Subject: Arc welding robot for our dealer range

Hello,

We build welding equipment and sell it through dealers to small and middling fabrication shops. They can't find welders for repeat work, so we want to offer a six-axis arc welding robot on a pedestal, complete with wire feeder, spool and torch. We expect to sell 1,500 a year. It is a mid-priced product: cost matters, but a robot that stands still costs our dealers more.

It must carry 5 kg at the tool flange and reach 1,444 mm from its turning axis to the wrist centre. Besides that, allow for 18 kg of feeding gear riding on the arm and 19 kg of wire and fittings on the turning body. The body should turn through at least 300°. Moving singly, the three main axes should reach 100°/s and the wrist axes 250°/s. We want it back at a taught point within 0.1 mm.

Tables are 900 mm high, and the concrete pad is 900 mm square. Our dealers' hoists lift 500 kg, so the whole robot must stay under that.

The tool face is ISO 9409-1-40-4-M6, and the torch hose has a Euro connector. Spools are 270 mm across and 100 mm wide with a 52 mm bore, for 1.2 mm wire at up to 350 A. Our control cabinet and welding source stand beside the robot. The cabinet supplies 325 V servo drives and 24 V.

Expect spatter, smoke and grinding dust. If power fails, the arm must stay where it is, and after a month switched off it must still know its position. A dealer's fitter must be able to change any motor on site without dismantling the gearing.

We have machining, sheet metal, welding, painting and assembly halls, and regular suppliers of castings, forgings, mouldings, pressings, gears, springs, rubber, heat treatment, electronics and drives.

Kind regards

The designer's answer:

**1. What loads the arm**

The payload weighs 5 × 9.81 = 49 N. I estimate the upper arm at 26 kg and the wrist at 4 kg. With payload and feeding gear, that puts 53 kg beyond the elbow. Four cases decide the design: full forward lean, loss of power, an overrun into a stop, and a reversal on a seam.

**2. Reach and height**

Axis 2 stands 150 mm ahead of axis 1. The lower arm is 600 mm long; the wrist centre lies 720 mm ahead of the elbow and 120 mm above it. At 70° of lean the reach is 150 + 600 × sin 70° + √(720² + 120²) = 1,444 mm. A 440 mm pedestal puts axis 2 at 915 mm, level with the tables.

**3. Keeping the elbow motor off the elbow**

A motor at the elbow would give axis 3 more range. But motor and output wheel alone weigh about 12 kg, and add 12 × 9.81 × 0.564 = 66 N m to axis 2. I put the motor at the shoulder, where it turns a 170 mm crank; a 600 mm bar parallel to the lower arm works the elbow.

The price is range. At 70° the bar's lever shrinks to 170 × cos 70° = 58 mm, and the peak drive torque of 489 N m pulls the bar with 8.4 kN. Axis 3 therefore runs from −65° to +70°.

**4. Carrying the lean**

Because of the bar, axis 2 feels the upper arm as a weight at the elbow: 53 × 9.81 × 0.564 = 293 N m at full lean. The lower arm and the bar, about 23 kg together, add 64 N m.

A counterweight 300 mm behind the axis would need about 130 kg and break the 500 kg limit. Two tension springs weigh little. Each has 46 coils of 7 mm wire, a rate of about 5.7 N/mm and 177 mm of stretch at full lean. Together they give 2 × 1,010 N × 0.176 m = 356 N m. The motor's rated 412 N m would hold the arm without them.

**5. One gear train, used three times**

Bought precision reducers would have less play, but three in each robot would weigh on a mid-priced product. I use spur gears, with the same pinions, intermediate wheels and shafts on axes 1, 2 and 3: 77/17 × 76/17 × 120/17 = 143. At 3,000 rpm that gives 126°/s; the drives are set to 120°/s.

| Axis | Static need | Rated | Peak |
|---|---|---|---|
| 1 | none, upright | 412 N m | 489 N m |
| 2 | 357 N m, less springs | 412 | 772 |
| 3 | 68 N m from payload and wrist, up to 65 from the feeding gear | 412 | 489 |
| 4 | 12 N m, load 250 mm off axis | 22 | 36 |
| 5 | 15 N m, load 300 mm off axis | 21 | 30 |
| 6 | 5 N m, load 100 mm off axis | 8 | 12 |

At the peak of axis 2 the last mesh carries 772 / 0.12 = 6.4 kN on a 30 mm face of module 2, so the gears are of case-hardened 16MnCr5. A crossed-roller ring, 90 × 210 × 25 mm, carries the turning body. Its rating, and the life of the other bearings, are to be confirmed with the suppliers.

**6. Play in the gears**

Eccentric bushes with 0.2 mm of throw hold both ends of each slow shaft, and close the last mesh to 0.03 mm. The three meshes then add up to 0.03/120 + 0.06/(57 × 7.06) + 0.05/(48 × 31.6) = 0.43 mrad, or 0.6 mm at full reach when the drive reverses. On axis 5 the wrist's gears add 0.02/35 + 0.028/(13.3 × 4.67) = 1.0 mrad, or 0.5 mm at the wire's tip. This is the main weakness of spur gears here.

**7. A light wrist**

Two motors at the wrist would weigh 2.8 kg and load the elbow with 20 N m. They sit behind the elbow instead and help to balance it. Belts drive two long shafts inside the arm tube; spur and bevel pairs finish the work, at 51:1 overall. The tube, 108 × 3 mm in S355, bends about 0.01 mm under the payload over the 570 mm from its root to the wrist centre.

Axis 6 passes through axis 5, so motor 6 must make up for every tilt. Its brake has only 0.25 N m, so that it slips before the mitre gears yield; through the gears it still holds about 13 N m.

**8. Stops that give way in the right place**

- Axis 1: a dog meets a rubber-sleeved soft pin just past 170°. After a crash the pin is renewed.
- Axis 2: two polyurethane pads, 2° past the range.
- Axis 3: a rubber damper on the lower arm meets the bar at +71° and −68°, before any castings touch.

**9. Cables inside, welding lines outside**

The 24 mm bundle rises through a 52 mm bore in axis 1. The cables of the main motors branch off there; the rest run on inside the lower arm, with free loops at axes 2 and 3. The welding cable, 16 mm thick, and the gas hose hang outside in three clamps, where they are renewed without opening the arm, with a loop on the floor for axis 1.

Each motor has a resolver and a 24 V brake that closes without power. A board in the base counts turns on a 17 Ah battery.

**10. Making it at 1,500 a year**

- Base, gear pan and gearbox covers: sand-cast iron. Shoulder housing, lower arm, crank and bar: sand-cast ductile iron. They need draft and machined seats; base, shoulder housing and lower arm are cored as well.
- Elbow housing, drive housing, wrist fork and tilt body: sand-cast A356. The elbow housing is heat-treated to T6, for an estimated 110 MPa in its tail at the drive's peak. It yields at 165 MPa; its fatigue life has to be worked out before release.
- Motor boxes: die-cast A380. The three main motors share one pattern, 4,500 a year, which pays for a die.
- Pedestal: laser-cut plates and gussets welded to a 406.4 × 8 mm pipe; the top plate is bored and tapped after welding.
- Gears: turned and hobbed, or milled for the bevel teeth, then case-hardened. Grinding and lapping of the teeth go to a gear maker.
- Brackets, trays and plates: laser-cut, and bent where needed.
- Bought: motors, brakes, resolvers, bearings, seals, belts, connectors, feeder, torch and collision switch.

**11. Assembly and service**

1. Mesh the axis 1 gears in a nest, close the pan on the housing, add the main bearing and base, and bolt the unit to the pedestal.
2. Build each side gear set with its cover and slide it in whole.
3. Fit the lower arm and crank.
4. Build the upper arm and wrist on a bench, hang it on the elbow pins and fit the bar.
5. Fit the main motors. Hook on the springs with the lower arm upright, where they are shortest.
6. Pull in the harness, close the lids, fill with oil, grease and calibrate.
7. Add feeder, spool and torch.

Each main motor leaves with its pinion through its own 80 mm bore; the gear casings stay shut. On axes 2 and 3 the oil is drained and the arm propped first, since the brake leaves with the motor. Wrist motors slide out of their belts, with the torch held, as their brakes go too.

**12. Check against the brief**

- Volume: the processes suit 1,500 a year; suppliers' capacity is to be confirmed.
- Payload 5 kg: met on drive torque, with the load's centre within 0.16 m of axis 6, and its distances from axes 5 and 6 adding up to no more than 0.4 m, since motor 5 also bears the torque of axis 6. Bearing life is to be tested.
- Reach 1,444 mm: met.
- Gear of 18 and 19 kg: allowed for in the drives; the brackets are to be load-tested.
- Turn of 300°: met, 340°. How the outside lines hang at both ends is to be tested.
- Speeds: met singly, 120 and 280°/s. Axes 2 and 3 together, or 5 and 6 together, can run into the limit of motor 3 or 6.
- Return within 0.1 mm: to be tested from one side; missed after a reversal, with the 0.6 and 0.5 mm above. The buyer's cabinet must therefore be programmed, which is still to be agreed, to bring each axis to a taught point from one side, at some cost in time, and to make up the measured play where an axis reverses within a seam; what error is left there is to be tested.
- Table height and pad: met in size; axis 2 is at 915 mm and the floor plate is 760 mm across. The hold of its anchors, 120 mm from the pad's edge, is to be worked out.
- Under 500 kg: met on estimate. The budget is 378 kg, but the pieces come nearer to 410 kg.
- Tool face, spool and Euro connector: met, with four M6 on a 40 mm circle and a 51.6 mm hub.
- Cabinet supply: met in voltage; the peak of 8.4 A for motor 2 is to be confirmed.
- 350 A: met by the torch's rating; the duty cycle of torch and cable is to be confirmed.
- Dust and spatter: lip seals, gaskets and caps are in place; to be tested.
- Holding without power: met; on axes 2 and 3 the brake gives 5 × 143 = 715 N m against 357 N m at most, on axes 4 and 5 0.7 × 51 = 36 against 20, and on axis 6 13 against 8.
- Position after a month: to be tested; the board's firmware is still to be written.
- Motor change: met.
- Standing still: the life of gears, belts and springs isn't worked out yet.
- Cost: not costed.

Two more weak spots remain. A runaway into the −68° stop with the brakes off bends the crank, which is then renewed. At +71° a full-speed overrun brings the bar close to its yield, by estimate. Crank, bar and the elbow housing's tail, on which the bar pulls, hold up the upper arm, and a broken one could drop it on someone. They must take these blows without yielding, even with the motor still driving. That need is missed, and the model that follows doesn't have the stronger parts. Before release, the force of each blow has to be worked out from the damper's travel, the energy of arm and rotor and the motor's peak torque, and all three sized for it together, since a crank that no longer bends passes more of the blow on to the tail; that adds some weight.

design.py (build123d, millimetres) builds the pieces and their assembly, and ends with product, the parts list, where each made piece names the folder of its shop programs. Its other words: bodies: what moves as one, the first standing still; joins: how the copies of a body hold; joints: a tree, each at 0 in the pose drawn; loops: pins that close a linkage; couples: gears, screws, belts and cables; springs: their two ends; cables: drawn only; order: each copy with the way it comes from, and how far; show: about six seconds of the product at work; stands: false if it is held, hung or bolted down; mounted: what a wall, door or bench holds; yearly: how many are made in a year; spec: the ratings, loads, sizes and flows of such a product; drives: what moves each axis; tools: tool points with their payload; harnesses: wires and cables with their ends, holds and runs, cut to length; tolerances: datums, sizes and fits that matter, by piece. Part 1 of 5:

FILE: design.py
"""Six-axis arc welding robot with a parallel bar: 5 kg payload, 1,444 mm reach, on a pedestal, with feeder, spool and torch."""

from collections import defaultdict
from contextlib import contextmanager
from functools import cache
from math import acos, asin, atan2, cos, degrees, dist, hypot, pi, radians, sin, tan
from typing import NamedTuple

from build123d import *


def polar(radius, angle, centre=(0, 0)):
    return (centre[0] + radius * cos(radians(angle)), centre[1] + radius * sin(radians(angle)))


def ring(diameter, count, first=0, centre=(0, 0)):
    return [polar(diameter / 2, first + 360 * k / count, centre) for k in range(count)]


def grid(xs, ys):
    return [(x, y) for x in xs for y in ys]


# Pieces are drawn in the robot's own frame: x forward, y to its left, z up, origin under the base on axis 1.
SHOULDER_X, SHOULDER_Z, LOWER_ARM, ELBOW_RISE, FOREARM, WRIST, CRANK = 150, 475, 600, 120, 720, 85, 170
POSE = {1: 0, 2: -40, 3: 59, 4: 0, 5: 36, 6: -10}
# The controller keeps the wrist off the base, and the torch off the arm: standing over the wrist, the torch's handle
# lets axis 5 tilt 50 degrees toward it; turned aside by axis 6, it leaves the whole range.
RANGE = {1: (-170, 170), 2: (-70, 70), 3: (-65, 70), 4: (-150, 150), 5: (-115, 115), 6: (-300, 300)}

# Pedestal
PLATE, TOP_T, COLUMN_D, COLUMN_WALL, COLUMN_H, FLOOR_D = 20, 25, 406.4, 8, 395, 760
PEDESTAL = PLATE + COLUMN_H + TOP_T

# Base
BASE_R, BASE_RIM, BASE_TOP, BASE_WALL, BASE_CEILING, FOOT_H = 225, 100, 155, 8, 136, 30
FEET = [(243, 0), (-215, 200), (-215, -200)]
GUIDED_FEET, GUIDE_SLEEVE_D, GUIDE_SLEEVE_SUNK = FEET[1:], 25, 8  # a sleeve round each rear bolt locates the robot
BOX_REAR, BOX_HALF, BOX_TOP, BOX_KNEE, BOX_SLOPE = -385, 174, 200, 35, 57.5
TRAY_Z, TRAY_T, TRAY_SCREWS = 8, 4, [*grid((-320, -200), (-152, 152)), *(polar(203, angle) for angle in (-70, 0, 70))]
EARTH_AT, EARTH_Z = (-350, -50), 30  # a boss under the connector plate's opening
BOARD_AT, BOARD_SIZE, BOARD_HOLES, STANDOFF = (-255, -35), (110, 170), grid((-49, 49), (-79, 0, 79)), 10
BOARD_SOCKETS = {"J1": (-42, -62), "J2": (-10, 72), "J3": (-24, -44), "J4": (-24, -22), "J5": (-24, 0), "J6": (-24, 22), "J7": (-32, 44)}

# Main bearing, a crossed-roller ring RU148
SLEW_BORE, SLEW_SPLIT, SLEW_D, SLEW_H, SLEW_SUNK = 90, 147.5, 210, 25, 8.6
SLEW_SHOULDER, SLEW_PILOT = 162, 4  # the pan bears outside this diameter, and its collar reaches so far down round the ring
PAN_SEAL, SLEEVE_D = 130, 60
SLEW_INNER_BOLTS, SLEW_OUTER_BOLTS = ring(112, 12, 15), ring(187, 12, 15)
# A dog under the pan meets a sleeved pin in the base just past 170 degrees each way. The pin is of soft steel and is renewed
# after a crash: it bends at 11 kN, and takes the 120 J of an overrun at full speed in 15 mm
TURN_STOP, TURN_STOP_ANGLE, TURN_PIN_D, TURN_PIN_SUNK, TURN_PIN_SEAT, DOG_H = 150, 135, 20, 30, 128, 14

# Shoulder housing
PAN_Z, DECK_Z, DECK_TOP, DECK_WALL = 178, 196, 262, 8
DECK_PLAN = [(134, -137, 16), (134, 137, 16), (-62, 137, 80), (-104, 143, 80), (-166, 143, 40), (-232, 66, 50), (-232, 0, 50), (-204, -76, 30), (-72, -137, 30)]
PAN_SCREWS = [(120, -123), (120, 123), (58, 126), (-62, 128), (-192, 94), (-215, -14), (-176, -78), (-62, -125), (58, -125)]
PAN_DOWELS = [(122, -70), (122, 70)]
CHEEK = [(0, 0, 150), (-180, -69, 45), (-180, -172, 45), (-8, -172, 45)]  # circles about axis 2, forward and up
COVER_SCREWS = [*(polar(138, a) for a in (-30, 10, 50, 90, 130)), (-142, 40), (-186, -20), (-213, -84), (-200, -199), (-95, -205), (59, -144)]
COVER_DOWELS = [polar(138, -5), (-215, -158)]
OIL_PLUGS = [(-150, -22), (12, -160)]
SPOOL_SCREWS = ring(128, 3, 65)

# Stations along the shafts of a main gear train: from the robot's middle for axes 2 and 3, from z = 100 for axis 1
TRAIN_1_Z = 100
HUB_FACE, SHAFT_FACE, SEAL_LIP, CHEEK_IN, TUB_FLOOR, LOW_SEATS, MAIN_SEAT = 62, 65, 69, 78, 86, 96, 98
SEAM, HIGH_SEATS, COVER_RIM, MOTOR_PAD, OUTER_SEAT, COVER_TOP = 138, 153, 162, 172, 172, 205

# Motors and their connection boxes
MAIN_MOTOR_L, MAIN_PILOT, MAIN_BOLTS, BOX_H, BOX_WALL, LID_T = 131, 80, 100, 32, 3, 4
O_RING_CORD, O_RING_ROOM, O_RING_DEEP = 2, 85.2, 1.5  # round each main motor's pilot
BOX_PLAN = [(0, 0, 58), (68, -11, 41), (68, 11, 41)]
BOX_SCREWS, BOX_GLANDS = [(0, 45), (0, -45), (-45, 0)], [(84, 12), (84, -12)]
LID_SCREWS = [polar(52, 135), polar(52, 225), (52, 48), (52, -48), (103.5, 0)]
WRIST_MOTOR_L, WRIST_PILOT, WRIST_BOLTS, WRIST_FLANGE, WRIST_BOX_H, REAR_CAP_H = 121, 40, 70, 9, 44, 36
WRIST_BOX_SCREWS, WRIST_SOCKETS, WRIST_GLANDS = [(24, 0), (-24, 0)], [(0, 24), (0, -24)], [(72, 22), (72, -22)]
WRIST_BOX_PLAN, WRIST_LID_SCREWS = (-34, 94, -41, 41), grid((-27.5, 87.5), (-34.5, 34.5))

# Lower arm, crank, bar and springs
ARM_REAR, ARM_FRONT, ARM_HALF, ARM_WALL, HUB_R, FORK_GAP, FORK_ROOT, EAR_FACE, EAR_BORE = -25, 75, 54, 7, 95, 34, 462, 57, 32
HUB_BOLTS, HUB_DOWELS, HUB_PILOT = ring(54, 6, 30), ring(54, 3), 2
EAR_BOLTS, STRAP_Z, BUFFER_ANGLE = ring(46, 4, 45, (0, LOWER_ARM)), 440, 15
SCALLOP_X, SCALLOP_TOP = -17, 176  # the rear wall is hollowed over the hub, for the crank's end and the bar's eye
BAR_HALF, BAR_DEPTH, BAR_EYE, PIN_BOSS = 15, 40, 58, 18
SPRING_RISE, SPRING_Y, SPRING_D, SPRING_WIRE, SPRING_COILS, SPRING_FREE, ROLLER_D, ROLLER_L = 176, 105.5, 52, 7, 46, 415, 20, 25

# Upper arm: stations along x from the elbow; places across it are (y, z) from the tube's axis
NOSE_END, NOSE_R, CASE_FRONT, CASE_FLOOR, CASE_SEAM, CASE_REAR, LUG_HALF, LUG_SLOT = 135, 62, -19, -27, -85, -108, 31, 12
CASE = [(0, 0, 84), (-88, 18, 66), (-110, -18, 44)]
CASE_SCREWS = [polar(78.5, 45), polar(78.5, -45), (-61, -67.5), (-135, -47), (-148, 25), (-113, 73), (-42, 77)]
CASE_DOWELS, CASE_PLUG = [(78.5, 0), (-148.5, -12)], (-112, -16)
MOTOR_4_AT, MOTOR_4_PAD, FEEDER_PAD = (-106, 0), -13, 211
FEEDER_PAD_SCREWS, FEEDER_SCREWS, STAY_X = grid((-70, -40), (-50, 38)), grid((-250, -202), (-46, 44)), 95
DRIVE_HUB, DRIVE_FRONT, DRIVE_FLOOR, DRIVE_SEAM, MOTOR_PLATE = -112, -132, -142, -184, -192
DRIVE_SHAFT_Y, REAR_MOTOR_Z = 20, 41.6
DRIVE_PLAN = [(20, 0, 42), (32, 60, 12), (-32, 60, 12), (-20, 0, 42), (-32, -60, 12), (32, -60, 12)]
DRIVE_SCREWS = grid((-42, 42), (-46, 46))
TUBE_D, TUBE_WALL, TUBE_START, TUBE_END, WRIST_SEAM = 108, 3, 150, 553, 575

# Wrist: y from its middle
FORK_SLOT, SLOT_ROOT, PRONG_FACE, PRONG_R, WRIST_HALF, TILT_HALF, TILT_R, TILT_NOSE = 25.5, 670, 52, 44.5, 66, 23.5, 41, 64
PINION_Y = 37.5
WRIST_SCREWS, WRIST_DOWELS, PRONG_SCREWS = [(0, 47), (10, -46.5), (-10, -46.5)], [(25, 35), (-25, 35)], ring(81, 4, 45)

# Welding gear
TORCH_OFFSET, TORCH_D, TORCH_BEND, CLAMP_FROM, CLAMP_L, SWITCH_L, SWITCH_FLAT = 92, 40, 22, 135, 48, 40, 50
SWITCH_D, SWITCH_BASE_L, SWITCH_BALL, SWITCH_PIVOT, SWITCH_TILT = 58, 28, 20, WRIST + 21, 5
FEEDER_BOX, EURO_AT, CONTROL_AT = (-272, -20, -80, 90, 222, 457), (39, 359), (55, 290)
SPOOL_D, SPOOL_W, SPOOL_BORE, SPOOL_Y = 270, 100, 52, 265
# Welding cable (50 mm2 for 350 A) and gas hose (5 mm bore) lie side by side in three clamps: on the feeder's bracket, the spool plate and the floor plate
CABLE_BORE, HOSE_BORE = (-8, 16), (11, 9)  # place in a clamp, and diameter
LINE_CLAMP, LINE_CLAMP_SCREWS = (62, 30, 27), [(-23, 0), (23, 0)]

# ---------------------------------------------------------------- features that many pieces share
X, Y, Z = Vector(1, 0, 0), Vector(0, 1, 0), Vector(0, 0, 1)
PITCH = {3: 0.5, 4: 0.7, 5: 0.8, 6: 1, 8: 1.25, 10: 1.5, 12: 1.5, 16: 2}  # M12 is the fine thread of plugs and glands
CLEAR = {3: 3.4, 4: 4.5, 5: 5.5, 6: 6.6, 8: 9, 10: 11, 16: 18.5}
LEAD_IN, TIGHT, SLIP, DRAFT = 0.5, 0.04, 0.06, 1.5
SHIM = 0.5  # nominal: each shim is picked at assembly to set the play of its bearings or bevel gears
GASKET, GASKET_GAP = 1.5, 1.2  # as cut, and as squeezed
TIE_THREAD = 4
K5, G6 = 0.008, -0.012  # over size: journals that a bearing is pressed or slid onto
M7, H7 = -0.01, 0.012  # and seats that it is pressed or slid into
PIN_ZONE, HUB_ZONE = 0.05, 0.015  # position of the holes for a dowel with its diamond pin, and for the three dowels of a hub
BEARINGS = {"608": (8, 22, 7), "6002": (15, 32, 9), "6005": (25, 47, 12), "6801": (12, 21, 5), "6804": (20, 32, 7), "6901": (12, 24, 6),
            "6904": (20, 37, 9), "6816": (80, 100, 10), "6818": (90, 115, 13), "6916": (80, 110, 16), "6917": (85, 120, 18),
            "20204": (20, 47, 14), "32005": (25, 47, 15)}  # bore, outside, width
JOURNAL = {size: bore + K5 for size, (bore, _, _) in BEARINGS.items()}
SLIDING_JOURNAL = {size: bore + G6 for size, (bore, _, _) in BEARINGS.items()}  # where a press would go through the balls or rollers
CIRCLIPS = {24: (1.2, 25.2), 47: (1.75, 49.5)}  # DIN 472, by bore: thickness, and the groove's diameter
CENTRE = [(0, 0)]
JIG_POINT = 118  # the drill jig's twist drills; its reamers go to the full depth


class Cut(NamedTuple):
    """A round machined feature: drill, tap, ream, spot (counterbore), room (clearance bore), seat (close bore) or groove (in a bore)."""
    kind: str
    at: Vector
    along: Vector
    d: float
    depth: float
    through: bool
    point: float  # of its drill, in degrees


class Turning(NamedTuple):
    """Outside and bore of a turned piece, as (diameter, z) with z rising; a third number rounds the way there."""
    outside: list
    bore: list = []
    grooves: list = []


class Key(NamedTuple):
    """A parallel key to DIN 6885, on +x of its shaft."""
    shaft: float
    width: float
    height: float
    sunk: float
    start: float
    length: float

    @property
    def floor(self):
        return self.shaft / 2 - self.sunk

    @property
    def roof(self):
        return self.floor + self.height + 0.3


class Sheet(NamedTuple):
    """A flat blank with round holes (x, y, d) and bends (x where it starts, angle) across it."""
    thickness: float
    blank: Face
    holes: list = []
    bends: list = []
    radius: float = 0

    @property
    def k(self):
        return 0.38 if self.radius <= self.thickness else 0.43 if self.radius <= 3 * self.thickness else 0.5

    def allowance(self, angle):
        return radians(abs(angle)) * (self.radius + self.k * self.thickness)


class Bevel(NamedTuple):
    """A straight bevel gear for shafts at 90 degrees, its apex at the origin and its back toward +z."""
    module: float
    teeth: int
    mate: int
    face: float
    shift: float = 0
    backlash: float = 0.01  # off each tooth at its heel; the pairs are generated and lapped after hardening, and set with shims

    @property
    def cone(self):
        return atan2(self.teeth, self.mate)

    @property
    def toe(self):
        return 1 - self.face / (self.module * hypot(self.teeth, self.mate) / 2)

    @property
    def ends(self):
        """The sizes between which the gaps are cut, clear of both ends of the teeth."""
        return (self.toe - 0.04, 1.06)

    def point(self, size, height):
        """(diameter, z) at a height in modules over the pitch cone; size is 1 at the heel."""
        return (size * self.module * (self.teeth + 2 * height * cos(self.cone)), size * self.module * (self.mate / 2 - height * sin(self.cone)))

    @property
    def tips(self):
        return [self.point(size, 1 + self.shift) for size in (self.toe, 1)]

    def flank_ray(self, height):
        """The line from the apex along one flank of the gap on +x, at that height: a 20 degree spherical involute."""
        pressure, slope = radians(20), atan2(self.point(1, height)[0] / 2, self.point(1, height)[1])
        base = asin(sin(self.cone) * cos(pressure))
        here, at_pitch = (acos(min(1, cos(a) / cos(base))) / sin(base) - acos(min(1, tan(base) / tan(a))) for a in (slope, self.cone))
        half_gap = (pi / 2 - 2 * self.shift * tan(pressure) + self.backlash / self.module) / self.teeth + here - at_pitch
        return Vector(sin(slope) * cos(half_gap), -sin(slope) * sin(half_gap), cos(slope))


class Gear(NamedTuple):
    module: float
    teeth: int
    start: float
    end: float
    shift: float = 0

    @property
    def backlash(self):
        """Off each tooth as ground after hardening; a mesh has twice as much."""
        return 0.02 * self.module

    @property
    def tip(self):
        return self.module * (self.teeth + 2 + 2 * self.shift)


def heading(a, b):
    return degrees(atan2(b[1] - a[1], b[0] - a[0]))


def apex(a, from_a, b, from_b, side=1):
    """The point at those distances from a and b, on the left (1) or right (-1) of the line from a to b."""
    span = dist(a, b)
    return polar(from_a, heading(a, b) + side * degrees(acos((span**2 + from_a**2 - from_b**2) / (2 * span * from_a))), a)


def holes(kind, plane, spots, d, depth, through=False, point=140, over=M7):
    """Cuts that go down into the plane, or up from it if the depth is negative."""
    way = plane.z_dir * (-1 if depth > 0 else 1)
    return [Cut(kind, plane.from_local_coords((*p, 0)), way, d + over if kind == "seat" else d, abs(depth), through, point) for p in spots]


def circlip_grooves(plane, spots, bore):
    """Grooves for circlips that lie on the plane."""
    thickness, d = CIRCLIPS[bore]
    return holes("groove", plane.offset(thickness + 0.1), spots, d, thickness + 0.1)


def level(z):
    return Plane.XY.offset(z)


def flank(y):
    """The plane at y, drawn in x and z; it looks to the robot's right (-y)."""
    return Plane.XZ.offset(-y)


def across(x):
    """The plane at x, drawn in y and z; it looks forward."""
    return Plane.YZ.offset(x)


def outline(corners, plane=Plane.XY):
    """A face through corners (x, y) or (x, y, radius)."""
    points, path = [Vector(*c[:2]) for c in corners], []
    if sum(a.cross(b).Z for a, b in zip(points, points[1:] + points[:1])) < 0:
        return outline(corners[::-1], plane)
    for k, (corner, p) in enumerate(zip(corners, points)):
        if len(corner) < 3 or not corner[2]:
            path.append([p])
            continue
        back, on = (points[k - 1] - p).normalized(), (points[(k + 1) % len(points)] - p).normalized()
        half, radius = acos(back.dot(on)) / 2, corner[2]
        crown = p + (back + on).normalized() * (radius / sin(half) - radius)
        path.append([p + back * (radius / tan(half)), crown, p + on * (radius / tan(half))])
    return closed(path, plane)


def closed(path, plane=Plane.XY):
    """A face through single points and three-point arcs, joined by lines."""
    edges = []
    for part, following in zip(path, path[1:] + path[:1]):
        if len(part) == 3:
            edges.append(Edge.make_three_point_arc(*part))
        if (Vector(part[-1]) - Vector(following[0])).length > 1e-6:
            edges.append(Edge.make_line(part[-1], following[0]))
    return plane * Face(Wire(edges))


def hull(circles, plane=Plane.XY, grow=0):
    """The face inside a band laid anticlockwise round circles (x, y, radius)."""
    leaves = [heading(a, b) - degrees(acos((a[2] - b[2]) / dist(a[:2], b[:2]))) for a, b in zip(circles, circles[1:] + circles[:1])]
    arcs = [(c, leaves[k - 1], (leaves[k] - leaves[k - 1]) % 360) for k, c in enumerate(circles)]
    return closed([[polar(c[2] + grow, start + sweep * f, c) for f in (0, 0.5, 1)] for c, start, sweep in arcs], plane)


def disc(d, plane=Plane.XY, at=(0, 0)):
    return plane * Face(Wire.make_circle(d / 2, Plane((*at, 0))))


def oblong(x0, x1, y0, y1, radius=0, plane=Plane.XY):
    return outline([(x0, y0, radius), (x1, y0, radius), (x1, y1, radius), (x0, y1, radius)], plane)


def spun(profile, plane=Plane.XY, at=(0, 0), mode=Mode.ADD):
    """Revolves corners (radius, height) about the plane's normal."""
    origin = plane.from_local_coords((*at, 0))
    return revolve(outline(profile, Plane(origin, plane.x_dir, -plane.y_dir)), Axis(origin, plane.z_dir), mode=mode)


def bosses(plane, spots, d, height, draft=DRAFT, mode=Mode.ADD):
    """Round bosses, d across on the plane and narrowing away from it."""
    top = d / 2 - abs(height) * tan(radians(draft))
    profile = [(0, 0), (d / 2, 0), (top, height), (0, height)]
    add([spun(profile, plane, spot, Mode.PRIVATE) for spot in spots], mode=mode)


def blend(builder, radius):
    """Fillets every inside corner of the piece so far."""
    sides = defaultdict(list)
    for face in builder.faces():
        for edge in face.edges():
            sides[edge].append((face.normal_at(edge @ 0.5), edge % 0.5))
    fillet([edge for edge, pair in sides.items() if len(pair) == 2 and pair[0][0].cross(pair[1][0]).dot(pair[0][1]) < -0.25], radius)


def machine(cuts):
    """Takes the cuts out of the piece; blind threads end in their tap drill."""
    tools = {}
    for cut in cuts:
        r, profile = cut.d / 2, [(0, 0)]
        profile += [(r + LEAD_IN, 0), (r, LEAD_IN)] if cut.kind == "seat" else [(r, 0)]
        profile.append((r, cut.depth))
        if cut.kind == "tap" and not cut.through:
            core = r - PITCH[cut.d] / 2
            profile += [(core, cut.depth), (core, cut.depth + 2 * PITCH[cut.d])]
        if cut.kind == "ream" and not cut.through:
            profile += [(r - 0.1, cut.depth)] if cut.point == JIG_POINT else [(r - 0.1, cut.depth), (r - 0.1, cut.depth + 1)]
        point = profile[-1][0] * tan(radians(90 - cut.point / 2)) if cut.kind in ("drill", "tap", "ream") and not cut.through else 0
        tool = spun([*profile, (0, profile[-1][1] + point)], Plane(cut.at, z_dir=cut.along), mode=Mode.PRIVATE)
        tools.setdefault((cut.kind, cut.d), []).append(tool)
    for alike in tools.values():
        add(alike, mode=Mode.SUBTRACT)


def steps(start, *lands, bore=False, edge=LEAD_IN):
    """A stepped contour from lands (diameter, end), with every outer edge chamfered."""
    way, points = -1 if bore else 1, []
    for k, (d, end) in enumerate(lands):
        rise = way * (d - lands[k - 1][0]) / 2 if k else edge
        fall = way * (d - lands[k + 1][0]) / 2 if k + 1 < len(lands) else edge
        first, last = min(max(rise, 0), edge), min(max(fall, 0), edge)
        points += [(d - 2 * way * first, start), (d, start + first), (d, end - last), (d - 2 * way * last, end)]
        start = end
    return [p for k, p in enumerate(points) if not k or dist(p, points[k - 1]) > 1e-6]


def bored(start, *lands, edge=LEAD_IN):
    return steps(start, *lands, bore=True, edge=edge)


def turn(shape):
    inside = shape.bore or [(0, shape.outside[0][1]), (0, shape.outside[-1][1])]
    corners, path = shape.outside + inside[::-1], []
    for before, (d, z, *radius) in zip(corners[-1:] + corners, corners):
        a, b = (before[0] / 2, before[1]), (d / 2, z)
        path.append([a, polar(radius[0], heading(a, b) - 90, apex(a, radius[0], b, radius[0])), b] if radius else [b])
    revolve(closed(path, Plane.XZ), Axis.Z)
    for d, start, end in shape.grooves:
        spun([(d / 2, start), (d, start), (d, end), (d / 2, end)], mode=Mode.SUBTRACT)


def half_tooth(module, teeth, shift, backlash, radius):
    """Half the angle of a 20 degree involute tooth at that radius."""
    pressure = radians(20)
    roll = acos(min(1, module * teeth / 2 * cos(pressure) / radius))
    thick = pi / 2 + 2 * shift * tan(pressure) - backlash / module
    return degrees(thick / teeth + tan(pressure) - pressure - tan(roll) + roll)


def cut_teeth(gear):
    """Cuts the gaps of a spur gear, with a tooth on +x."""
    tip = gear.tip / 2 + 0.1
    root = gear.tip / 2 - 2.25 * gear.module
    foot = max(root, gear.module * gear.teeth / 2 * cos(radians(20)))
    half = {r: half_tooth(gear.module, gear.teeth, gear.shift, gear.backlash, r) for r in (root, foot, (foot + tip) / 2, tip)}
    path = []
    for k in range(gear.teeth):
        rising, falling = ([polar(r, 360 * k / gear.teeth + side * half[r]) for r in (root, foot, (foot + tip) / 2, tip)] for side in (-1, 1))
        path += [rising[:1], rising[1:], falling[:0:-1], falling[:1]]
    gaps = Face(disc(gear.tip + 1).outer_wire(), [closed(path).outer_wire()])
    extrude(level(gear.start) * gaps, gear.end - gear.start, mode=Mode.SUBTRACT)


BEVEL_FLANK = (-0.72, -0.65, -0.5, -0.25, 0.05, 0.4, 0.75, 1.1)  # heights in modules, from under the lowest contact to over the tip
BEVEL_DEDENDUM, BEVEL_FILLET = 1.25, 0.3  # modules


def bevel_gap(gear, size):
    """The section of the tooth gap on +x, square to the pitch cone: its plane, and one side from the floor up as fillet, wall and flank."""
    d, z = gear.point(size, 0)
    plane = Plane((d / 2, 0, z), -Y, (sin(gear.cone), 0, cos(gear.cone)))
    rays = [gear.flank_ray(gear.shift + height) for height in BEVEL_FLANK]
    foot, *rest = (tuple(plane.to_local_coords(ray * (plane.origin.length / ray.dot(plane.z_dir))))[:2] for ray in rays)
    radius = BEVEL_FILLET * gear.module * size
    corner = [polar(radius, angle, (foot[0] - radius, (gear.shift - BEVEL_DEDENDUM) * gear.module * size + radius)) for angle in (-90, -45, 0)]
    return plane, [Edge.make_three_point_arc(*corner), Edge.make_line(corner[2], foot), Edge.make_spline([Vector(p) for p in (foot, *rest)])]


def cut_bevel_teeth(gear):
    sections = []
    for plane, side in (bevel_gap(gear, size) for size in gear.ends):
        other, over = [edge.mirror(Plane.YZ) for edge in side], Vector(0, (gear.shift + 1.2) * gear.module * gear.ends[1])
        roof = [Edge.make_line(side[-1] @ 1, over), Edge.make_line(over, other[-1] @ 1)]
        sections.append(plane * Wire([Edge.make_line(other[0] @ 0, side[0] @ 0), *side, *roof, *other[::-1]]))
    gap = Solid.make_loft(sections, ruled=True)
    add([gap.rotate(Axis.Z, 360 * (k + 0.5) / gear.teeth) for k in range(gear.teeth)], mode=Mode.SUBTRACT)


def key_face(key):
    ends = (key.start + key.width / 2, key.start + key.length - key.width / 2)
    return hull([(0, z, key.width / 2) for z in ends], across(key.floor))


def cut_keyseat(key):
    extrude(key_face(key), key.height, mode=Mode.SUBTRACT)


def flat_face(flat):
    """The face of a flat (height over the axis, from, to) on +x of a shaft."""
    height, start, end = flat
    return oblong(-9, 9, start, end, 0, across(height))


def cut_keyway(key):
    extrude(oblong(0, key.roof, -key.width / 2, key.width / 2, 0, level(key.start)), 60, both=True, mode=Mode.SUBTRACT)


TICK_W, TICK_L, TICK_DEEP = 1.5, 5, 0.5


def tick(at, along, out):
    """The floor of a sync mark that is engraved at that point. Two marks stand in line where their axis is at zero."""
    return Plane(at, along, out).offset(-TICK_DEEP)


def cut_ticks(ticks):
    for floor in ticks:
        extrude(hull([(x, 0, TICK_W / 2) for x in (-TICK_L / 2, TICK_L / 2)], floor), 3 * TICK_DEEP, mode=Mode.SUBTRACT)


def nipple_cuts(seat, sunk, passage):
    """The sunk seat of a grease nipple, its thread, and the passage to the gears."""
    return [*holes("spot", seat.offset(sunk), CENTRE, 11, sunk), *holes("tap", seat, CENTRE, 6, 6), *holes("drill", seat, CENTRE, 4, passage, True)]


def slab(face, height, draft=0, edge=0):
    """A prism on a face, along its normal or against it, narrowing by the draft, with its far edge rounded."""
    plane = Plane(face.center(), z_dir=face.normal_at())
    flat, way = plane.to_local_coords(face), Z * abs(height)
    solid = Solid.extrude_taper(flat, way, draft) if draft else Solid.extrude(flat, way)
    if edge:
        solid = solid.fillet(edge, solid.faces().sort_by(Axis.Z)[-1].edges())
    return plane * (solid if height > 0 else solid.mirror(Plane.XY))


def pierced(spots, d):
    return [(*spot, d) for spot in spots]


def flat_pattern(sheet):
    return Face(sheet.blank.outer_wire(), [*sheet.blank.inner_wires(), *(disc(d, at=(x, y)).outer_wire() for x, y, d in sheet.holes)])


def framed(outside, *windows):
    return Face(outside.outer_wire(), [window.outer_wire() for window in windows])


def leg(sheet, count):
    """Where the flat lies after so many bends."""
    place = Location()
    for start, angle in sheet.bends[:count]:
        pivot = Pos(start, 0, sheet.thickness + sheet.radius if angle > 0 else -sheet.radius)
        place = place * pivot * Rot(0, -angle, 0) * pivot.inverse() * Pos(-sheet.allowance(angle), 0, 0)
    return place


def fold(sheet):
    flat, far = flat_pattern(sheet), 1000
    begin = -far
    for k, (start, angle) in enumerate([*sheet.bends, (far, 0)]):
        extrude([leg(sheet, k) * face for face in (flat & oblong(begin, start, -far, far)).faces()], sheet.thickness)
        if angle:
            begin = start + sheet.allowance(angle)
            zone = (flat & oblong(start, begin, -far, far)).faces()[0].bounding_box()
            pivot = Axis((start, 0, sheet.thickness + sheet.radius), -Y) if angle > 0 else Axis((start, 0, -sheet.radius), Y)
            add(leg(sheet, k) * Solid.revolve(oblong(zone.min.Y, zone.max.Y, 0, sheet.thickness, 0, across(start)), abs(angle), pivot))


def sheet_piece(sheet, cuts=()):
    with BuildPart() as piece:
        fold(sheet)
        machine(cuts)
    return piece.part


def gasket(outside, window, screws, d):
    """A frame with an eye round each screw; its opening lies 2 outside the window, with round corners."""
    opening = (window - [disc(2.5 * d + 4, at=spot) for spot in screws]).faces()[0]
    return Sheet(GASKET, framed(outside, Face(opening.outer_wire().offset_2d(2))), pierced(screws, CLEAR[d]))


def turned_piece(shape, cuts=(), gear=None, key=None, flat=None, ticks=()):
    with BuildPart() as piece:
        turn(shape)
        machine(cuts)
        cut_ticks(ticks)
        if flat:
            extrude(flat_face(flat), 3, mode=Mode.SUBTRACT)
        if key:
            (cut_keyway if shape.bore and abs(min(d for d, _ in shape.bore) - key.shaft) < 0.1 else cut_keyseat)(key)
        if gear:
            (cut_teeth if isinstance(gear, Gear) else cut_bevel_teeth)(gear)
    return piece.part


def machined(skin, cuts, room=None, ticks=()):
    """A casting: its outer form, less its cored room, less what is machined."""
    with BuildPart() as piece:
        add(skin)
        if room:
            add(room, mode=Mode.SUBTRACT)
        machine(cuts)
        cut_ticks(ticks)
    return piece.part


# ---------------------------------------------------------------- pedestal
TOP_PLATE = Sheet(TOP_T, oblong(-290, 330, -246, 246, 15), [(0, 0, 200)])
TOP_PLATE_CUTS = [*holes("seat", level(TOP_T), GUIDED_FEET, GUIDE_SLEEVE_D, GUIDE_SLEEVE_SUNK), *holes("tap", level(TOP_T), FEET, 16, TOP_T, True)]
GUIDE_SLEEVE_FITS = [GUIDE_SLEEVE_D + TIGHT / 2, GUIDE_SLEEVE_D - SLIP / 2]  # pressed into the plate, and sliding in the base
GUIDE_SLEEVE = Turning(steps(-GUIDE_SLEEVE_SUNK, *zip(GUIDE_SLEEVE_FITS, (0, GUIDE_SLEEVE_SUNK)), edge=1), bored(-GUIDE_SLEEVE_SUNK, (CLEAR[16], GUIDE_SLEEVE_SUNK)))
FLOOR_PLATE = Sheet(PLATE, disc(FLOOR_D), [(0, 0, 340), *pierced(ring(660, 6), 22)])
FLOOR_CLAMP = Rot(0, 0, 100) * Pos(FLOOR_D / 2 - 35, 0, PLATE)
FLOOR_PLATE_CUTS = holes("tap", Plane(FLOOR_CLAMP), LINE_CLAMP_SCREWS, 6, 11, point=JIG_POINT)
GUSSET = Sheet(12, outline([(12, 0), (110, 0), (110, 12), (12, 130), (0, 130), (0, 12)]))


def make_top_plate():
    return sheet_piece(TOP_PLATE, TOP_PLATE_CUTS)


def make_guide_sleeve():
    return turned_piece(GUIDE_SLEEVE)


def make_floor_plate():
    return sheet_piece(FLOOR_PLATE, FLOOR_PLATE_CUTS)


def make_gusset():
    return sheet_piece(GUSSET)


def make_column():
    return make_ring(COLUMN_D - 2 * COLUMN_WALL, COLUMN_D, COLUMN_H)


# ---------------------------------------------------------------- base
SLOPE_L = (BOX_TOP - BOX_KNEE) / sin(radians(BOX_SLOPE))
SLOPE_MIDDLE = polar(SLOPE_L / 2, BOX_SLOPE, (BOX_REAR, BOX_KNEE))
SLOPE = Plane((SLOPE_MIDDLE[0], 0, SLOPE_MIDDLE[1]), -Y, (-sin(radians(BOX_SLOPE)), 0, cos(radians(BOX_SLOPE))))
PANEL_T, PANEL_SCREWS, INSET_SCREWS = 4, grid((-143, 0, 143), (-80, 80)), grid((-125, 65), (-62, 64))
POWER_AT, SIGNAL_AT, USER_AT, BUTTON_AT = (-24, 0), (36, 24), (-98, 38), (104, 20)
POWER_SCREWS = grid((-16, 16), (-51.5, 51.5))  # size 16B bulkhead housing
AIR_PORT, BLANK_AT, BLANK_SCREWS = (-71, 35), (-68, 58), [(-10, 0), (10, 0)]
PANEL_STUD, INSET_STUD = (100, -35), (30, -35)  # they earth the two plates
BASE_BUFFER, BUFFER_PAD_H, SYNC_Y = (-254, 122), 3, 58
SYNC_SCREWS = [(-266, SYNC_Y - 10), (-266, SYNC_Y + 10)]
CONE_FOOT, CONE_HEAD = (185, BASE_RIM), (112, 128)
CONE_SCREWS = [Plane(Rot(0, 0, angle) * Pos(CONE_FOOT[0], 0, BASE_RIM) * Rot(0, 180 - heading(CONE_FOOT, CONE_HEAD), 0) * Pos(-14, 0)) for angle in (-97, -110)]
RIM_HOLES, LARGE_RIM_HOLES = ([polar(205, side * a) for side in (1, -1) for a in angles] for angles in ((72, 110), (120,)))  # for extra stops of axis 1
BASE_CUTS = [
    *holes("spot", level(FOOT_H + 2), FEET, 34, 2),
    *holes("seat", level(0), GUIDED_FEET, GUIDE_SLEEVE_D, -GUIDE_SLEEVE_SUNK - 1),
    *holes("drill", level(0), FEET, CLEAR[16], -FOOT_H - 2, True),
    *holes("spot", level(BASE_CEILING - 2), SLEW_INNER_BOLTS, 16, -2),
    *holes("drill", level(BASE_TOP), SLEW_INNER_BOLTS, CLEAR[8], BASE_TOP - BASE_CEILING, True),
    *holes("tap", level(BASE_RIM), RIM_HOLES, 8, 12),
    *holes("tap", level(BASE_RIM), LARGE_RIM_HOLES, 10, 12),
    *holes("spot", level(0), TRAY_SCREWS, 23, -TRAY_Z),
    *holes("tap", level(TRAY_Z), TRAY_SCREWS, 5, -12),
    *holes("tap", level(EARTH_Z), [EARTH_AT], 5, 12),
    *holes("ream", level(TURN_PIN_SEAT), [polar(TURN_STOP, TURN_STOP_ANGLE)], TURN_PIN_D, TURN_PIN_SUNK, point=JIG_POINT),
    *(cut for plane in CONE_SCREWS for cut in holes("tap", plane, CENTRE, 5, BASE_WALL + 2, True)),
    *holes("tap", level(BOX_TOP + BUFFER_PAD_H), [BASE_BUFFER], 6, 10),
    *holes("tap", level(BOX_TOP), SYNC_SCREWS, 4, 8),
    *holes("tap", SLOPE, PANEL_SCREWS, 5, 9),
]


def connector_box(inset):
    """The sloping box at the rear of the base, or the room in it."""
    plan = oblong(BOX_REAR - 2 + inset, -100, inset - BOX_HALF, BOX_HALF - inset, 26 - inset, level(-inset))
    with BuildPart() as box:
        add(slab(plan, BOX_TOP - inset, 4, 5))
        split(bisect_by=SLOPE.offset(-1.5 * inset), keep=Keep.BOTTOM)
        front = [(-160 - inset, BASE_RIM - inset), (-239 - inset, BOX_TOP + 10 - inset), (0, BOX_TOP + 10), (0, BASE_RIM - 20)]
        extrude(outline(front, flank(0)), 200, both=True, mode=Mode.SUBTRACT)
        spun([(0, BASE_RIM - 15), (204 + inset, BASE_RIM - 2 - inset), (259 + inset, BOX_TOP + 10 - inset), (0, BOX_TOP + 10)], mode=Mode.SUBTRACT)
    return box.part


@cache
def base_skin():
    with BuildPart() as skin:
        neck = [(*CONE_HEAD, 8), (106, BASE_TOP - 3, 3), (68, BASE_TOP - 3), (67, BASE_TOP), (0, BASE_TOP)]
        spun([(0, 0), (BASE_R, 0), (BASE_R - 3, BASE_RIM, 9), (*CONE_FOOT, 40), *neck])
        add(connector_box(0))
        for (x, y), root in zip(FEET, [(190, 0, 33), (-40, 190, 29), (-40, -190, 29)]):
            add(slab(hull([(x, y, 26), root] if not y else [(x, y, 27), (x, 0.7 * y, 40), root][:: 1 if y > 0 else -1]), FOOT_H + 2, 4, 4))
        for angle in (0, 90, -90):  # ribs
            sections = [outline([(-9, 96), (9, 96), (6, top, 4), (-6, top, 4)], across(x)) for x, top in ((100, 151), (204, 103))]
            loft([section.rotate(Axis.Z, angle) for section in sections], ruled=True)
        bosses(level(BASE_RIM), [polar(TURN_STOP, TURN_STOP_ANGLE)], 54, TURN_PIN_SEAT - BASE_RIM, 2)
        add(slab(oblong(-22, 22, -27, 27, 7, Plane((*BASE_BUFFER, BOX_TOP - 1))), BUFFER_PAD_H + 1, 10))
    return skin.part


@cache
def base_room():
    with BuildPart() as room:
        roof = [(184, BASE_RIM - BASE_WALL, 40), (72, BASE_CEILING - 2, 8), (36, BASE_CEILING - 2), (35, BASE_TOP + 20), (0, BASE_TOP + 20)]
        spun([(0, -BASE_WALL), (BASE_R - BASE_WALL, -BASE_WALL), (BASE_R - BASE_WALL - 2, BASE_RIM - BASE_WALL, 3), *roof])
        add(connector_box(BASE_WALL))
        extrude(oblong(-133, 133, -70, 70, 12, SLOPE.offset(10)), -40)
        for x, y in [*TRAY_SCREWS, EARTH_AT]:
            extrude(hull([(x, y, 9), (1.2 * x, 1.2 * y, 12)], level(TRAY_Z + 1)), EARTH_Z - TRAY_Z - 1, mode=Mode.SUBTRACT)
        for x, y in RIM_HOLES + LARGE_RIM_HOLES:  # pads keep these threads blind
            extrude(hull([(x, y, 11), (1.1 * x, 1.1 * y, 13)], level(BASE_RIM)), -23, mode=Mode.SUBTRACT)
        bosses(level(TRAY_Z + 1), TRAY_SCREWS, 16, -3, mode=Mode.SUBTRACT)
        bosses(level(TURN_PIN_SEAT), [polar(TURN_STOP, TURN_STOP_ANGLE)], 58, -TURN_PIN_SUNK - 12, 5, Mode.SUBTRACT)
    return room.part


def tray_plan(z, play=0):
    """The rebate in the base's sole, or the tray that shuts it."""
    box = oblong(BOX_REAR + 3 + play, 0, 5 + play - BOX_HALF, BOX_HALF - 5 - play, 21 - play)
    return level(z) * (box + disc(2 * (BASE_R - 4.5 - play))).faces()[0]


def make_base():
    with BuildPart() as base:
        add(machined(base_skin(), BASE_CUTS, base_room()))
        extrude(tray_plan(0), TRAY_Z, mode=Mode.SUBTRACT)
    return base.part


TURN_PIN_FIT = TURN_PIN_D + 0.035  # r6
TURN_PIN = Turning(steps(TURN_PIN_SEAT - TURN_PIN_SUNK, (TURN_PIN_FIT, PAN_Z - 2), edge=1))


def make_turn_stop_pin():
    return turned_piece(TURN_PIN)


PANEL_PLAN = oblong(-151, 151, -88, 88, 6)
PANEL_GASKET = gasket(PANEL_PLAN, oblong(-133, 133, -70, 70, 12), PANEL_SCREWS, 5)
PANEL = Sheet(PANEL_T, framed(PANEL_PLAN, oblong(-118, 58, -57, 58, 6)), [*pierced(PANEL_SCREWS, CLEAR[5]), (*BUTTON_AT, 22.4), (*PANEL_STUD, 4)])
PANEL_CUTS = holes("tap", level(PANEL_T), INSET_SCREWS, 4, PANEL_T, True)
INSET = Sheet(
    PANEL_T,
    framed(oblong(-132, 72, -69, 71, 5), oblong(POWER_AT[0] - 18, POWER_AT[0] + 18, -43, 43, 3)),
    [*pierced(INSET_SCREWS, CLEAR[4]), *pierced([SIGNAL_AT, USER_AT], 22.4), (*BLANK_AT, 9), (*INSET_STUD, 4)],
)
INSET_CUTS = [
    *holes("tap", Plane((*POWER_AT, PANEL_T)), POWER_SCREWS, 4, PANEL_T, True),
    *holes("tap", Plane((*BLANK_AT, PANEL_T)), BLANK_SCREWS, 3, PANEL_T, True),
    *holes("tap", level(PANEL_T), [AIR_PORT], 12, PANEL_T, True),
]
BLANKING_PLATE = Sheet(2, oblong(-15, 15, -10, 10, 2), pierced(BLANK_SCREWS, CLEAR[3]))
# The battery lies under the connector plate's opening, for a straight driver
BATTERY_AT, BATTERY_SCREWS, TRAY_TIE = (-334, 78), [(0, -42), (0, 42)], (-105, 0)
# The tray carries the board and shuts the whole underside, on flange sealant
TRAY = Sheet(TRAY_T, tray_plan(0, 0.5), [*pierced(TRAY_SCREWS, CLEAR[5]), *pierced([(BOARD_AT[0] + x, BOARD_AT[1] + y) for x, y in BOARD_HOLES], 4.2)])
TRAY_DRAIN = (20, 0)  # under the centre sleeve, and over the pedestal's bore
TRAY_CUTS = [
    *holes("tap", level(TRAY_T), [TRAY_TIE, *((BATTERY_AT[0], BATTERY_AT[1] + y) for _, y in BATTERY_SCREWS)], 4, TRAY_T, True),
    *holes("tap", level(TRAY_T), [TRAY_DRAIN], 12, TRAY_T, True),
]
SYNC_NOTCH = 4
SYNC_HALF = [(38, SYNC_NOTCH / 2), (44, SYNC_NOTCH / 2), (44, 17, 3), (-8, 17, 3)]
SYNC_PLATE = Sheet(2, outline([*SYNC_HALF, *((x, -y, *r) for x, y, *r in SYNC_HALF[::-1])]), pierced([(0, y - SYNC_Y) for _, y in SYNC_SCREWS], CLEAR[4]), [(14, 90)], 2)


def make_blanking_plate():
    return sheet_piece(BLANKING_PLATE)


def make_connector_plate():
    return sheet_piece(PANEL, PANEL_CUTS)


def make_panel_gasket():
    return sheet_piece(PANEL_GASKET)


def make_socket_plate():
    return sheet_piece(INSET, INSET_CUTS)


def make_board_tray():
    return sheet_piece(TRAY, TRAY_CUTS)


def make_sync_plate():
    return sheet_piece(SYNC_PLATE)


def make_measurement_board():
    with BuildPart() as board:
        with BuildSketch():
            Rectangle(*BOARD_SIZE)
            with Locations(*BOARD_HOLES):
                Circle(1.6, mode=Mode.SUBTRACT)
        extrude(amount=1.6)
    return board.part


BUFFER_W, BUFFER_H, BUFFER_SEAT = 52, 12, 6
BUFFER_HOLE, BUFFER_WEB = 7.7, 5.8  # its sleeve stretches the hole to 8, and squeezes the web to 5


def make_buffer():
    with BuildPart() as buffer:
        add(slab(oblong(-BUFFER_W / 2, BUFFER_W / 2, -BUFFER_W / 2, BUFFER_W / 2, 7), BUFFER_H, 14, 2))
        spun([(0, 0), (BUFFER_HOLE / 2, 0), (BUFFER_HOLE / 2, BUFFER_WEB), (7, BUFFER_WEB), (7.5, BUFFER_H), (0, BUFFER_H)], mode=Mode.SUBTRACT)
    return buffer.part


# ---------------------------------------------------------------- the three main gear trains, 143 : 1 in three spur stages
MOTOR_PINION, FIRST_WHEEL = Gear(1.25, 17, 117, 131), Gear(1.25, 77, 118, 130)
SECOND_PINION, SECOND_WHEEL = Gear(1.5, 17, 130, 150), Gear(1.5, 76, 132, 148)
THIRD_PINION, MAIN_WHEEL = Gear(2, 17, 99, 132), Gear(2, 120, 100, 130)
FIRST_KEY, SECOND_KEY, MAIN_KEY = Key(20, 6, 6, 3.5, 118.5, 10), Key(28, 8, 7, 4, 133.5, 14), Key(90, 12, 8, 5, 102.5, 25)
# The three meshes have 0.05, 0.06 and 0.08 of backlash on their nominal centres. Both bearings of each slow shaft sit in eccentric bushes,
# drawn at mid travel with their marks toward the fast shaft. They are pressed in at the angle, 40 degrees either way at most,
# that squares the shaft and closes the last mesh to 0.03 cold, by the measured bores and the wheel as pressed on.
BUSH_D, BUSH_THROW = 53, 0.2


def centres(a, b):
    return a.module * (a.teeth + b.teeth) / 2


class Train(NamedTuple):
    """A train's plane (z along its shafts, origin on the robot's axis), its shafts in it, and the way its motor's box points."""
    plane: Plane
    slow: tuple
    fast: tuple
    motor: tuple
    box: float

    @property
    def bush(self):
        """The middle of the seats of the slow shaft's eccentric bushes."""
        return polar(BUSH_THROW, heading(self.slow, self.fast), self.slow)


def handed(spots, hand):
    return [(p[0], hand * p[1], *p[2:]) for p in spots]


SIDE_MOTOR = (-150, -127)
SIDE_FAST = polar(centres(MOTOR_PINION, FIRST_WHEEL), -20, SIDE_MOTOR)
SIDE_SLOW = apex((0, 0), centres(THIRD_PINION, MAIN_WHEEL), SIDE_FAST, centres(SECOND_PINION, SECOND_WHEEL))
DECK_SLOW = polar(centres(THIRD_PINION, MAIN_WHEEL), 190)
DECK_FAST = apex((0, 0), 174, DECK_SLOW, centres(SECOND_PINION, SECOND_WHEEL), -1)
DECK_MOTOR = polar(centres(MOTOR_PINION, FIRST_WHEEL), 55, DECK_FAST)
HAND = {2: -1, 3: 1}  # axis 2 is driven from the left cheek, axis 3 from the right
TRAINS = {
    1: Train(level(TRAIN_1_Z), DECK_SLOW, DECK_FAST, DECK_MOTOR, 148),
    **{k: Train(Plane((SHOULDER_X, 0, SHOULDER_Z), X, Y * -h), *handed([SIDE_SLOW, SIDE_FAST, SIDE_MOTOR], h), -107 * h) for k, h in HAND.items()},
}
PINION_SHANK, PINION_FLAT = 12, (5, 142, 158)
MOTOR_PINION_BLANK = Turning(steps(MOTOR_PINION.start, (MOTOR_PINION.tip, MOTOR_PINION.end), (18, 134), (PINION_SHANK + TIGHT / 2, 154)))
FAST_SHAFT = Turning(steps(LOW_SEATS - 9, (JOURNAL["6002"], LOW_SEATS), (19, 116), (FIRST_KEY.shaft + TIGHT, FIRST_WHEEL.end),
                           (SECOND_PINION.tip, SECOND_PINION.end), (19, HIGH_SEATS), (JOURNAL["6002"], HIGH_SEATS + 9)))
SLOW_SHAFT = Turning(steps(LOW_SEATS - 12, (JOURNAL["6005"], LOW_SEATS), (28.6, THIRD_PINION.start), (THIRD_PINION.tip, THIRD_PINION.end),
                           (SECOND_KEY.shaft + TIGHT, HIGH_SEATS), (JOURNAL["6005"], HIGH_SEATS + 12)))


def wheel_blank(gear, bore):
    return Turning(steps(gear.start, (gear.tip, gear.end)), bored(gear.start, (bore, gear.end)))


FIRST_BLANK, SECOND_BLANK, MAIN_BLANK = wheel_blank(FIRST_WHEEL, 20), wheel_blank(SECOND_WHEEL, 28), wheel_blank(MAIN_WHEEL, 90)
MAIN_WHEEL_CUTS = holes("spot", level(MAIN_WHEEL.end), ring(166, 8, 22.5), 46, 30, True)
SLEW_TOP, SLEW_SPIGOT = BASE_TOP + SLEW_H - TRAIN_1_Z, SLEW_BORE - 0.01
FIXED_BLANK = Turning(
    steps(SLEW_TOP - 5, (SLEW_SPIGOT, SLEW_TOP), (PAN_SEAL, MAIN_WHEEL.start), (MAIN_WHEEL.tip, MAIN_WHEEL.end)),
    bored(SLEW_TOP - 5, (54, 90), (SLEEVE_D, 112), (206, MAIN_WHEEL.end)),
)
FIXED_WHEEL_CUTS = holes("tap", level(SLEW_TOP), SLEW_INNER_BOLTS, 8, -19)
SLEEVE_BORE, SLEEVE_TOP, BUNDLE_D = 52, 168, 24
SLEEVE = Turning(steps(90, (SLEEVE_D + TIGHT, 112), (SLEEVE_D, SLEEVE_TOP), edge=1), bored(90, (SLEEVE_BORE, SLEEVE_TOP), edge=1.5))
# Each output shaft runs out through a lip seal at both ends, so that its bolts lie dry and are undone with the gearbox shut.
OUTPUT_END, BOLT_SEAT, SEAL_TRACK = COVER_TOP - 9, 180, 80 - SLIP
OUTPUT_FITS = [SEAL_TRACK, JOURNAL["6916"], JOURNAL["6917"], MAIN_KEY.shaft + 2 * TIGHT]
OUTPUT_SHAFT = Turning(
    steps(SHAFT_FACE, (SEAL_TRACK, MAIN_SEAT - 18), (JOURNAL["6917"], MAIN_SEAT), (96, MAIN_WHEEL.start), (MAIN_KEY.shaft + 2 * TIGHT, MAIN_WHEEL.end),
          (88, OUTER_SEAT), (JOURNAL["6916"], OUTER_SEAT + 16), (SEAL_TRACK, OUTPUT_END)),
    bored(SHAFT_FACE, (28, OUTPUT_END)),
)
BUSH_CLOSURE = 0.02  # pressing a bush in closes its bore by so much, to the H7 in which its bearing slides
BUSH_BORE, BUSH_W = BEARINGS["6005"][1] + H7 + BUSH_CLOSURE, BEARINGS["6005"][2]
BUSH = Turning(steps(0, (BUSH_D + TIGHT / 2, BUSH_W)), bored(0, (BUSH_BORE, BUSH_W), edge=0))

BUSH_TICKS = [tick(((BUSH_D + BUSH_BORE) / 4 - BUSH_THROW, 0, z), Y, out) for z, out in ((0, -Z), (BUSH_W, Z))]
OUTPUT_SHAFT_CUTS = [
    *holes("spot", level(OUTPUT_END), HUB_BOLTS, 17.5, OUTPUT_END - BOLT_SEAT),
    *holes("drill", level(BOLT_SEAT), HUB_BOLTS, CLEAR[10], BOLT_SEAT - SHAFT_FACE, True),
    *holes("ream", level(SHAFT_FACE), HUB_DOWELS, 10, -15.5),
]


def make_motor_pinion():
    return turned_piece(MOTOR_PINION_BLANK, gear=MOTOR_PINION, flat=PINION_FLAT)


def make_fast_shaft():
    return turned_piece(FAST_SHAFT, gear=SECOND_PINION, key=FIRST_KEY)


def make_slow_shaft():
    return turned_piece(SLOW_SHAFT, gear=THIRD_PINION, key=SECOND_KEY)


def make_eccentric_bush():
    with BuildPart() as bush:
        turn(Turning(BUSH.outside))
        extrude(disc(BUSH_BORE, at=(-BUSH_THROW, 0)), BUSH_W, mode=Mode.SUBTRACT)
        cut_ticks(BUSH_TICKS)
    return bush.part


def make_first_wheel():
    return turned_piece(FIRST_BLANK, gear=FIRST_WHEEL, key=FIRST_KEY)


def make_second_wheel():
    return turned_piece(SECOND_BLANK, gear=SECOND_WHEEL, key=SECOND_KEY)


def make_output_wheel():
    return turned_piece(MAIN_BLANK, MAIN_WHEEL_CUTS, MAIN_WHEEL, MAIN_KEY)


def make_fixed_wheel():
    return turned_piece(FIXED_BLANK, FIXED_WHEEL_CUTS, MAIN_WHEEL)


def make_centre_sleeve():
    return turned_piece(SLEEVE)


def make_output_shaft():
    return turned_piece(OUTPUT_SHAFT, OUTPUT_SHAFT_CUTS, key=MAIN_KEY)


# ---------------------------------------------------------------- shoulder housing, pan and gearbox covers
# Pan and covers bear metal to metal on anaerobic flange sealant; every screw hole inside that line is blind
TUB_R = 127
TUB = [(-50, 10, 68), (-180, -72, 22), (-172, -164, 30), (*SIDE_FAST, 51), (*SIDE_SLOW, 62)]
LUG_T, LUG_IN, EYE_SCREWS = 11, SPRING_Y + ROLLER_L / 2, [(-15, SPRING_RISE), (15, SPRING_RISE)]
DECK_PLUG, PLUG_BOSS, PLUG_SEAT, GUIDE_SCREWS = (-190, -14), 26, DECK_TOP + 4, [(68, 34), (68, 56)]
DECK_TIES, DECK_TIE_WAYS = [(-84, -2), (-100, -100), (-205, 58)], (220, 270, 100)
# The horns of the lower arm's sync segment meet pads on two lugs of the left cheek, 2 degrees past the range of axis 2. A pad, of 90 Shore A
# polyurethane, takes the 65 J of an overrun at full speed in 10 mm, with 15 kN at the end, and the drive's peak torque at 8 MPa
SEGMENT_IN, SEGMENT_OUT, SEGMENT_T, SEGMENT_LAP, SEGMENT_ENDS, SEGMENT_MARK = 78, 112, 20, 6, (22, 106), 64
STOP_IN, STOP_OUT, STOP_PAD_T, STOP_PAD_W, STOP_LUG = 100, 140, 30, 22, 36
ARM_STOPS = [(SEGMENT_ENDS[0] - RANGE[2][1] - 2, -1), (SEGMENT_ENDS[1] - RANGE[2][0] + 2, 1)]  # angle, and the way the segment comes


def cheek_plane(angle):
    """The inner face of the left cheek, with x along the radius at that angle about axis 2."""
    return Plane(Pos(SHOULDER_X, 0, SHOULDER_Z) * flank(CHEEK_IN).location * Rot(0, 0, angle))


def shoulder_cuts():
    deck, train = level(DECK_Z), TRAINS[1]
    ceiling = train.plane.offset(HIGH_SEATS)
    cuts = [
        *holes("tap", deck, PAN_SCREWS, 8, -18),
        *holes("ream", deck, PAN_DOWELS, 8, -11),
        *holes("seat", ceiling, [train.bush], BUSH_D, -BUSH_W),
        *holes("seat", ceiling, [train.fast], 32, -9, over=H7),
        *holes("room", ceiling.offset(12), [train.slow], 40, -1),
        *holes("room", ceiling.offset(9), [train.fast], 26, -1),
        *holes("seat", ceiling, [train.motor], MAIN_PILOT, HIGH_SEATS - MOTOR_PAD - 3, True),
        *holes("room", train.plane.offset(MOTOR_PAD), [train.motor], O_RING_ROOM, O_RING_DEEP),
        *holes("tap", train.plane.offset(MOTOR_PAD), ring(MAIN_BOLTS, 4, train.box + 45, train.motor), 6, 12),
        *holes("seat", ceiling, CENTRE, 80, -8),
        *holes("room", ceiling.offset(8), CENTRE, 64, -7, True),
        *holes("tap", ceiling, [DECK_PLUG], 12, -13, True),
        *holes("tap", level(DECK_TOP), GUIDE_SCREWS, 5, 7.5),
        *holes("tap", level(DECK_TOP), DECK_TIES, TIE_THREAD, 6.5),
    ]
    for axis, hand in HAND.items():
        train = TRAINS[axis]
        at = train.plane.offset
        cuts += [
            *holes("seat", at(MAIN_SEAT), CENTRE, 120, 18, over=H7),
            *holes("seat", at(MAIN_SEAT - 18), CENTRE, 100, 9),
            *holes("room", at(SEAL_LIP + 2), CENTRE, 90, 2, True),
            *holes("seat", at(LOW_SEATS), [train.bush], BUSH_D, BUSH_W),
            *holes("seat", at(LOW_SEATS), [train.fast], 32, 9, over=H7),
            *holes("room", at(LOW_SEATS - 12), [train.slow], 40, 1),
            *holes("room", at(LOW_SEATS - 9), [train.fast], 26, 1),
            *holes("tap", at(SEAM), handed(COVER_SCREWS, hand), 8, 16),
            *holes("ream", at(SEAM), handed(COVER_DOWELS, hand), 8, 11),
            *holes("tap", at(SEAM), [(0, hand * SPRING_RISE)], 10, SEAM - LUG_IN, True),
            *holes("tap", at(SEAM), handed(EYE_SCREWS, hand), 6, LUG_T, True),
        ]
    return cuts


def both_sides(right):
    return [right, right.mirror(Plane.XZ)]


@cache
def shoulder_skin():
    side, deck = TRAINS[3].plane.offset, TRAINS[1]
    foot = [(-21, -279), (25, -201, 60), (82, -123), (40, -110), (-60, -150, 40), (-118, -222), (-21, -222)]
    with BuildPart() as cheek:
        add(slab(hull(CHEEK, side(SEAM)), CHEEK_IN - SEAM, edge=42))
        add(slab(outline(foot, side(SEAM - 4)), SEAL_LIP + 5 - SEAM))
        add(slab(oblong(-223, -60, -222, -140, 10, side(SEAM - 4)), CHEEK_IN + 12 - SEAM, edge=8))
        spun([(0, SEAL_LIP), (72, SEAL_LIP, 3), (78, CHEEK_IN + 1), (0, CHEEK_IN + 1)], side(0))
        add(slab(outline([(-30, 135), (30, 135), (24, SPRING_RISE + 13, 10), (-24, SPRING_RISE + 13, 10)], side(SEAM)), -LUG_T))
        extrude(disc(24, side(SEAM), (0, SPRING_RISE)), LUG_IN - SEAM)
    with BuildPart() as buttress:  # under the left cheek, which carries the lower arm
        extrude(outline([(30, DECK_Z), (90, DECK_Z), (90, 385), (30, DECK_TOP)], across(90)), 170)
        extrude(outline(foot, side(0)), -100, mode=Mode.INTERSECT)
    with BuildPart() as hollow:  # in the buttress, open to the rear
        extrude(outline([(39, DECK_TOP + 1, 4), (77, DECK_TOP + 1, 4), (77, 341, 4)], across(86)), 170)
        extrude(Pos(-10, 0, 0) * outline(foot, side(0)), -100, mode=Mode.INTERSECT)
    with BuildPart() as skin:
        add(slab(outline(DECK_PLAN, level(DECK_Z)), DECK_TOP - DECK_Z, DRAFT, 5))
        top = level(DECK_TOP - 6)
        for spot, d, height in ((deck.motor, 114, 10), (deck.slow, 66, 11), (deck.fast, 44, 8), ((0, 0), 96, 5), (DECK_PLUG, PLUG_BOSS, PLUG_SEAT - DECK_TOP)):
            bosses(top, [spot], d, height + 6, 4)
        add([*both_sides(cheek.part), buttress.part])
        add(hollow.part, mode=Mode.SUBTRACT)
        for angle, way in ARM_STOPS:
            extrude(oblong(STOP_IN - 12, STOP_OUT + 12, *sorted((0, way * STOP_PAD_T)), 0, cheek_plane(angle)), STOP_PAD_W + 4, mode=Mode.SUBTRACT)
            lug = oblong(STOP_IN - 1, STOP_OUT + 1, *sorted((way * STOP_PAD_T, way * (STOP_PAD_T + STOP_LUG))), 1, cheek_plane(angle).offset(STOP_PAD_W + 1))
            extrude(lug, -STOP_PAD_W - 20)
        extrude(oblong(SEGMENT_OUT + 2, SEGMENT_OUT + 20, -SYNC_NOTCH / 2, SYNC_NOTCH / 2, 1, cheek_plane(SEGMENT_MARK)), -10)  # sync rib of axis 2
        bosses(level(DECK_Z), [(-229.5, SYNC_Y)], 9, 40)  # sync rib of axis 1
        add(slab(oblong(-22, 28, -148, -130, 3, level(DECK_Z)), 24, DRAFT, 2))  # the pad on the right side
    return skin.part


@cache
def shoulder_rooms():
    """The oil chambers of axis 1, of the right cheek and of the left."""
    side, deck = TRAINS[3].plane.offset, TRAINS[1]
    ceiling = TRAIN_1_Z + HIGH_SEATS
    with BuildPart() as chamber:
        plan = Face(outline(DECK_PLAN).outer_wire().offset_2d(-DECK_WALL - 1))
        extrude(level(DECK_Z - 10) * plan, ceiling - DECK_Z + 10, dir=Z)
        bosses(level(ceiling), PAN_SCREWS + PAN_DOWELS, 19, DECK_Z - 10 - ceiling, 0.5, Mode.SUBTRACT)
        for spot, d in ((deck.slow, SECOND_WHEEL.tip + 5), (deck.fast, FIRST_WHEEL.tip + 5)):
            extrude(disc(d, level(ceiling), spot), DECK_Z - 10 - ceiling)
        bosses(level(ceiling), GUIDE_SCREWS + DECK_TIES, 16, -3, 15, Mode.SUBTRACT)
    with BuildPart() as tub:
        add(slab(disc(2 * TUB_R, side(SEAM + 10)), TUB_FLOOR - SEAM - 10, edge=18))
        add(slab(hull(TUB, side(SEAM + 10)), TUB_FLOOR - SEAM - 9, edge=18))
        for spot, d, top in (((0, 0), 140, MAIN_SEAT), (SIDE_SLOW, 68, LOW_SEATS), (SIDE_FAST, 48, LOW_SEATS)):
            bosses(side(TUB_FLOOR - 1), [spot], d, top - TUB_FLOOR + 1, 5, Mode.SUBTRACT)
        extrude(disc(82, side(SEAL_LIP - 10)), 50)
    return [chamber.part, *both_sides(tub.part)]


def make_shoulder_housing():
    return machined(shoulder_skin(), shoulder_cuts(), shoulder_rooms())
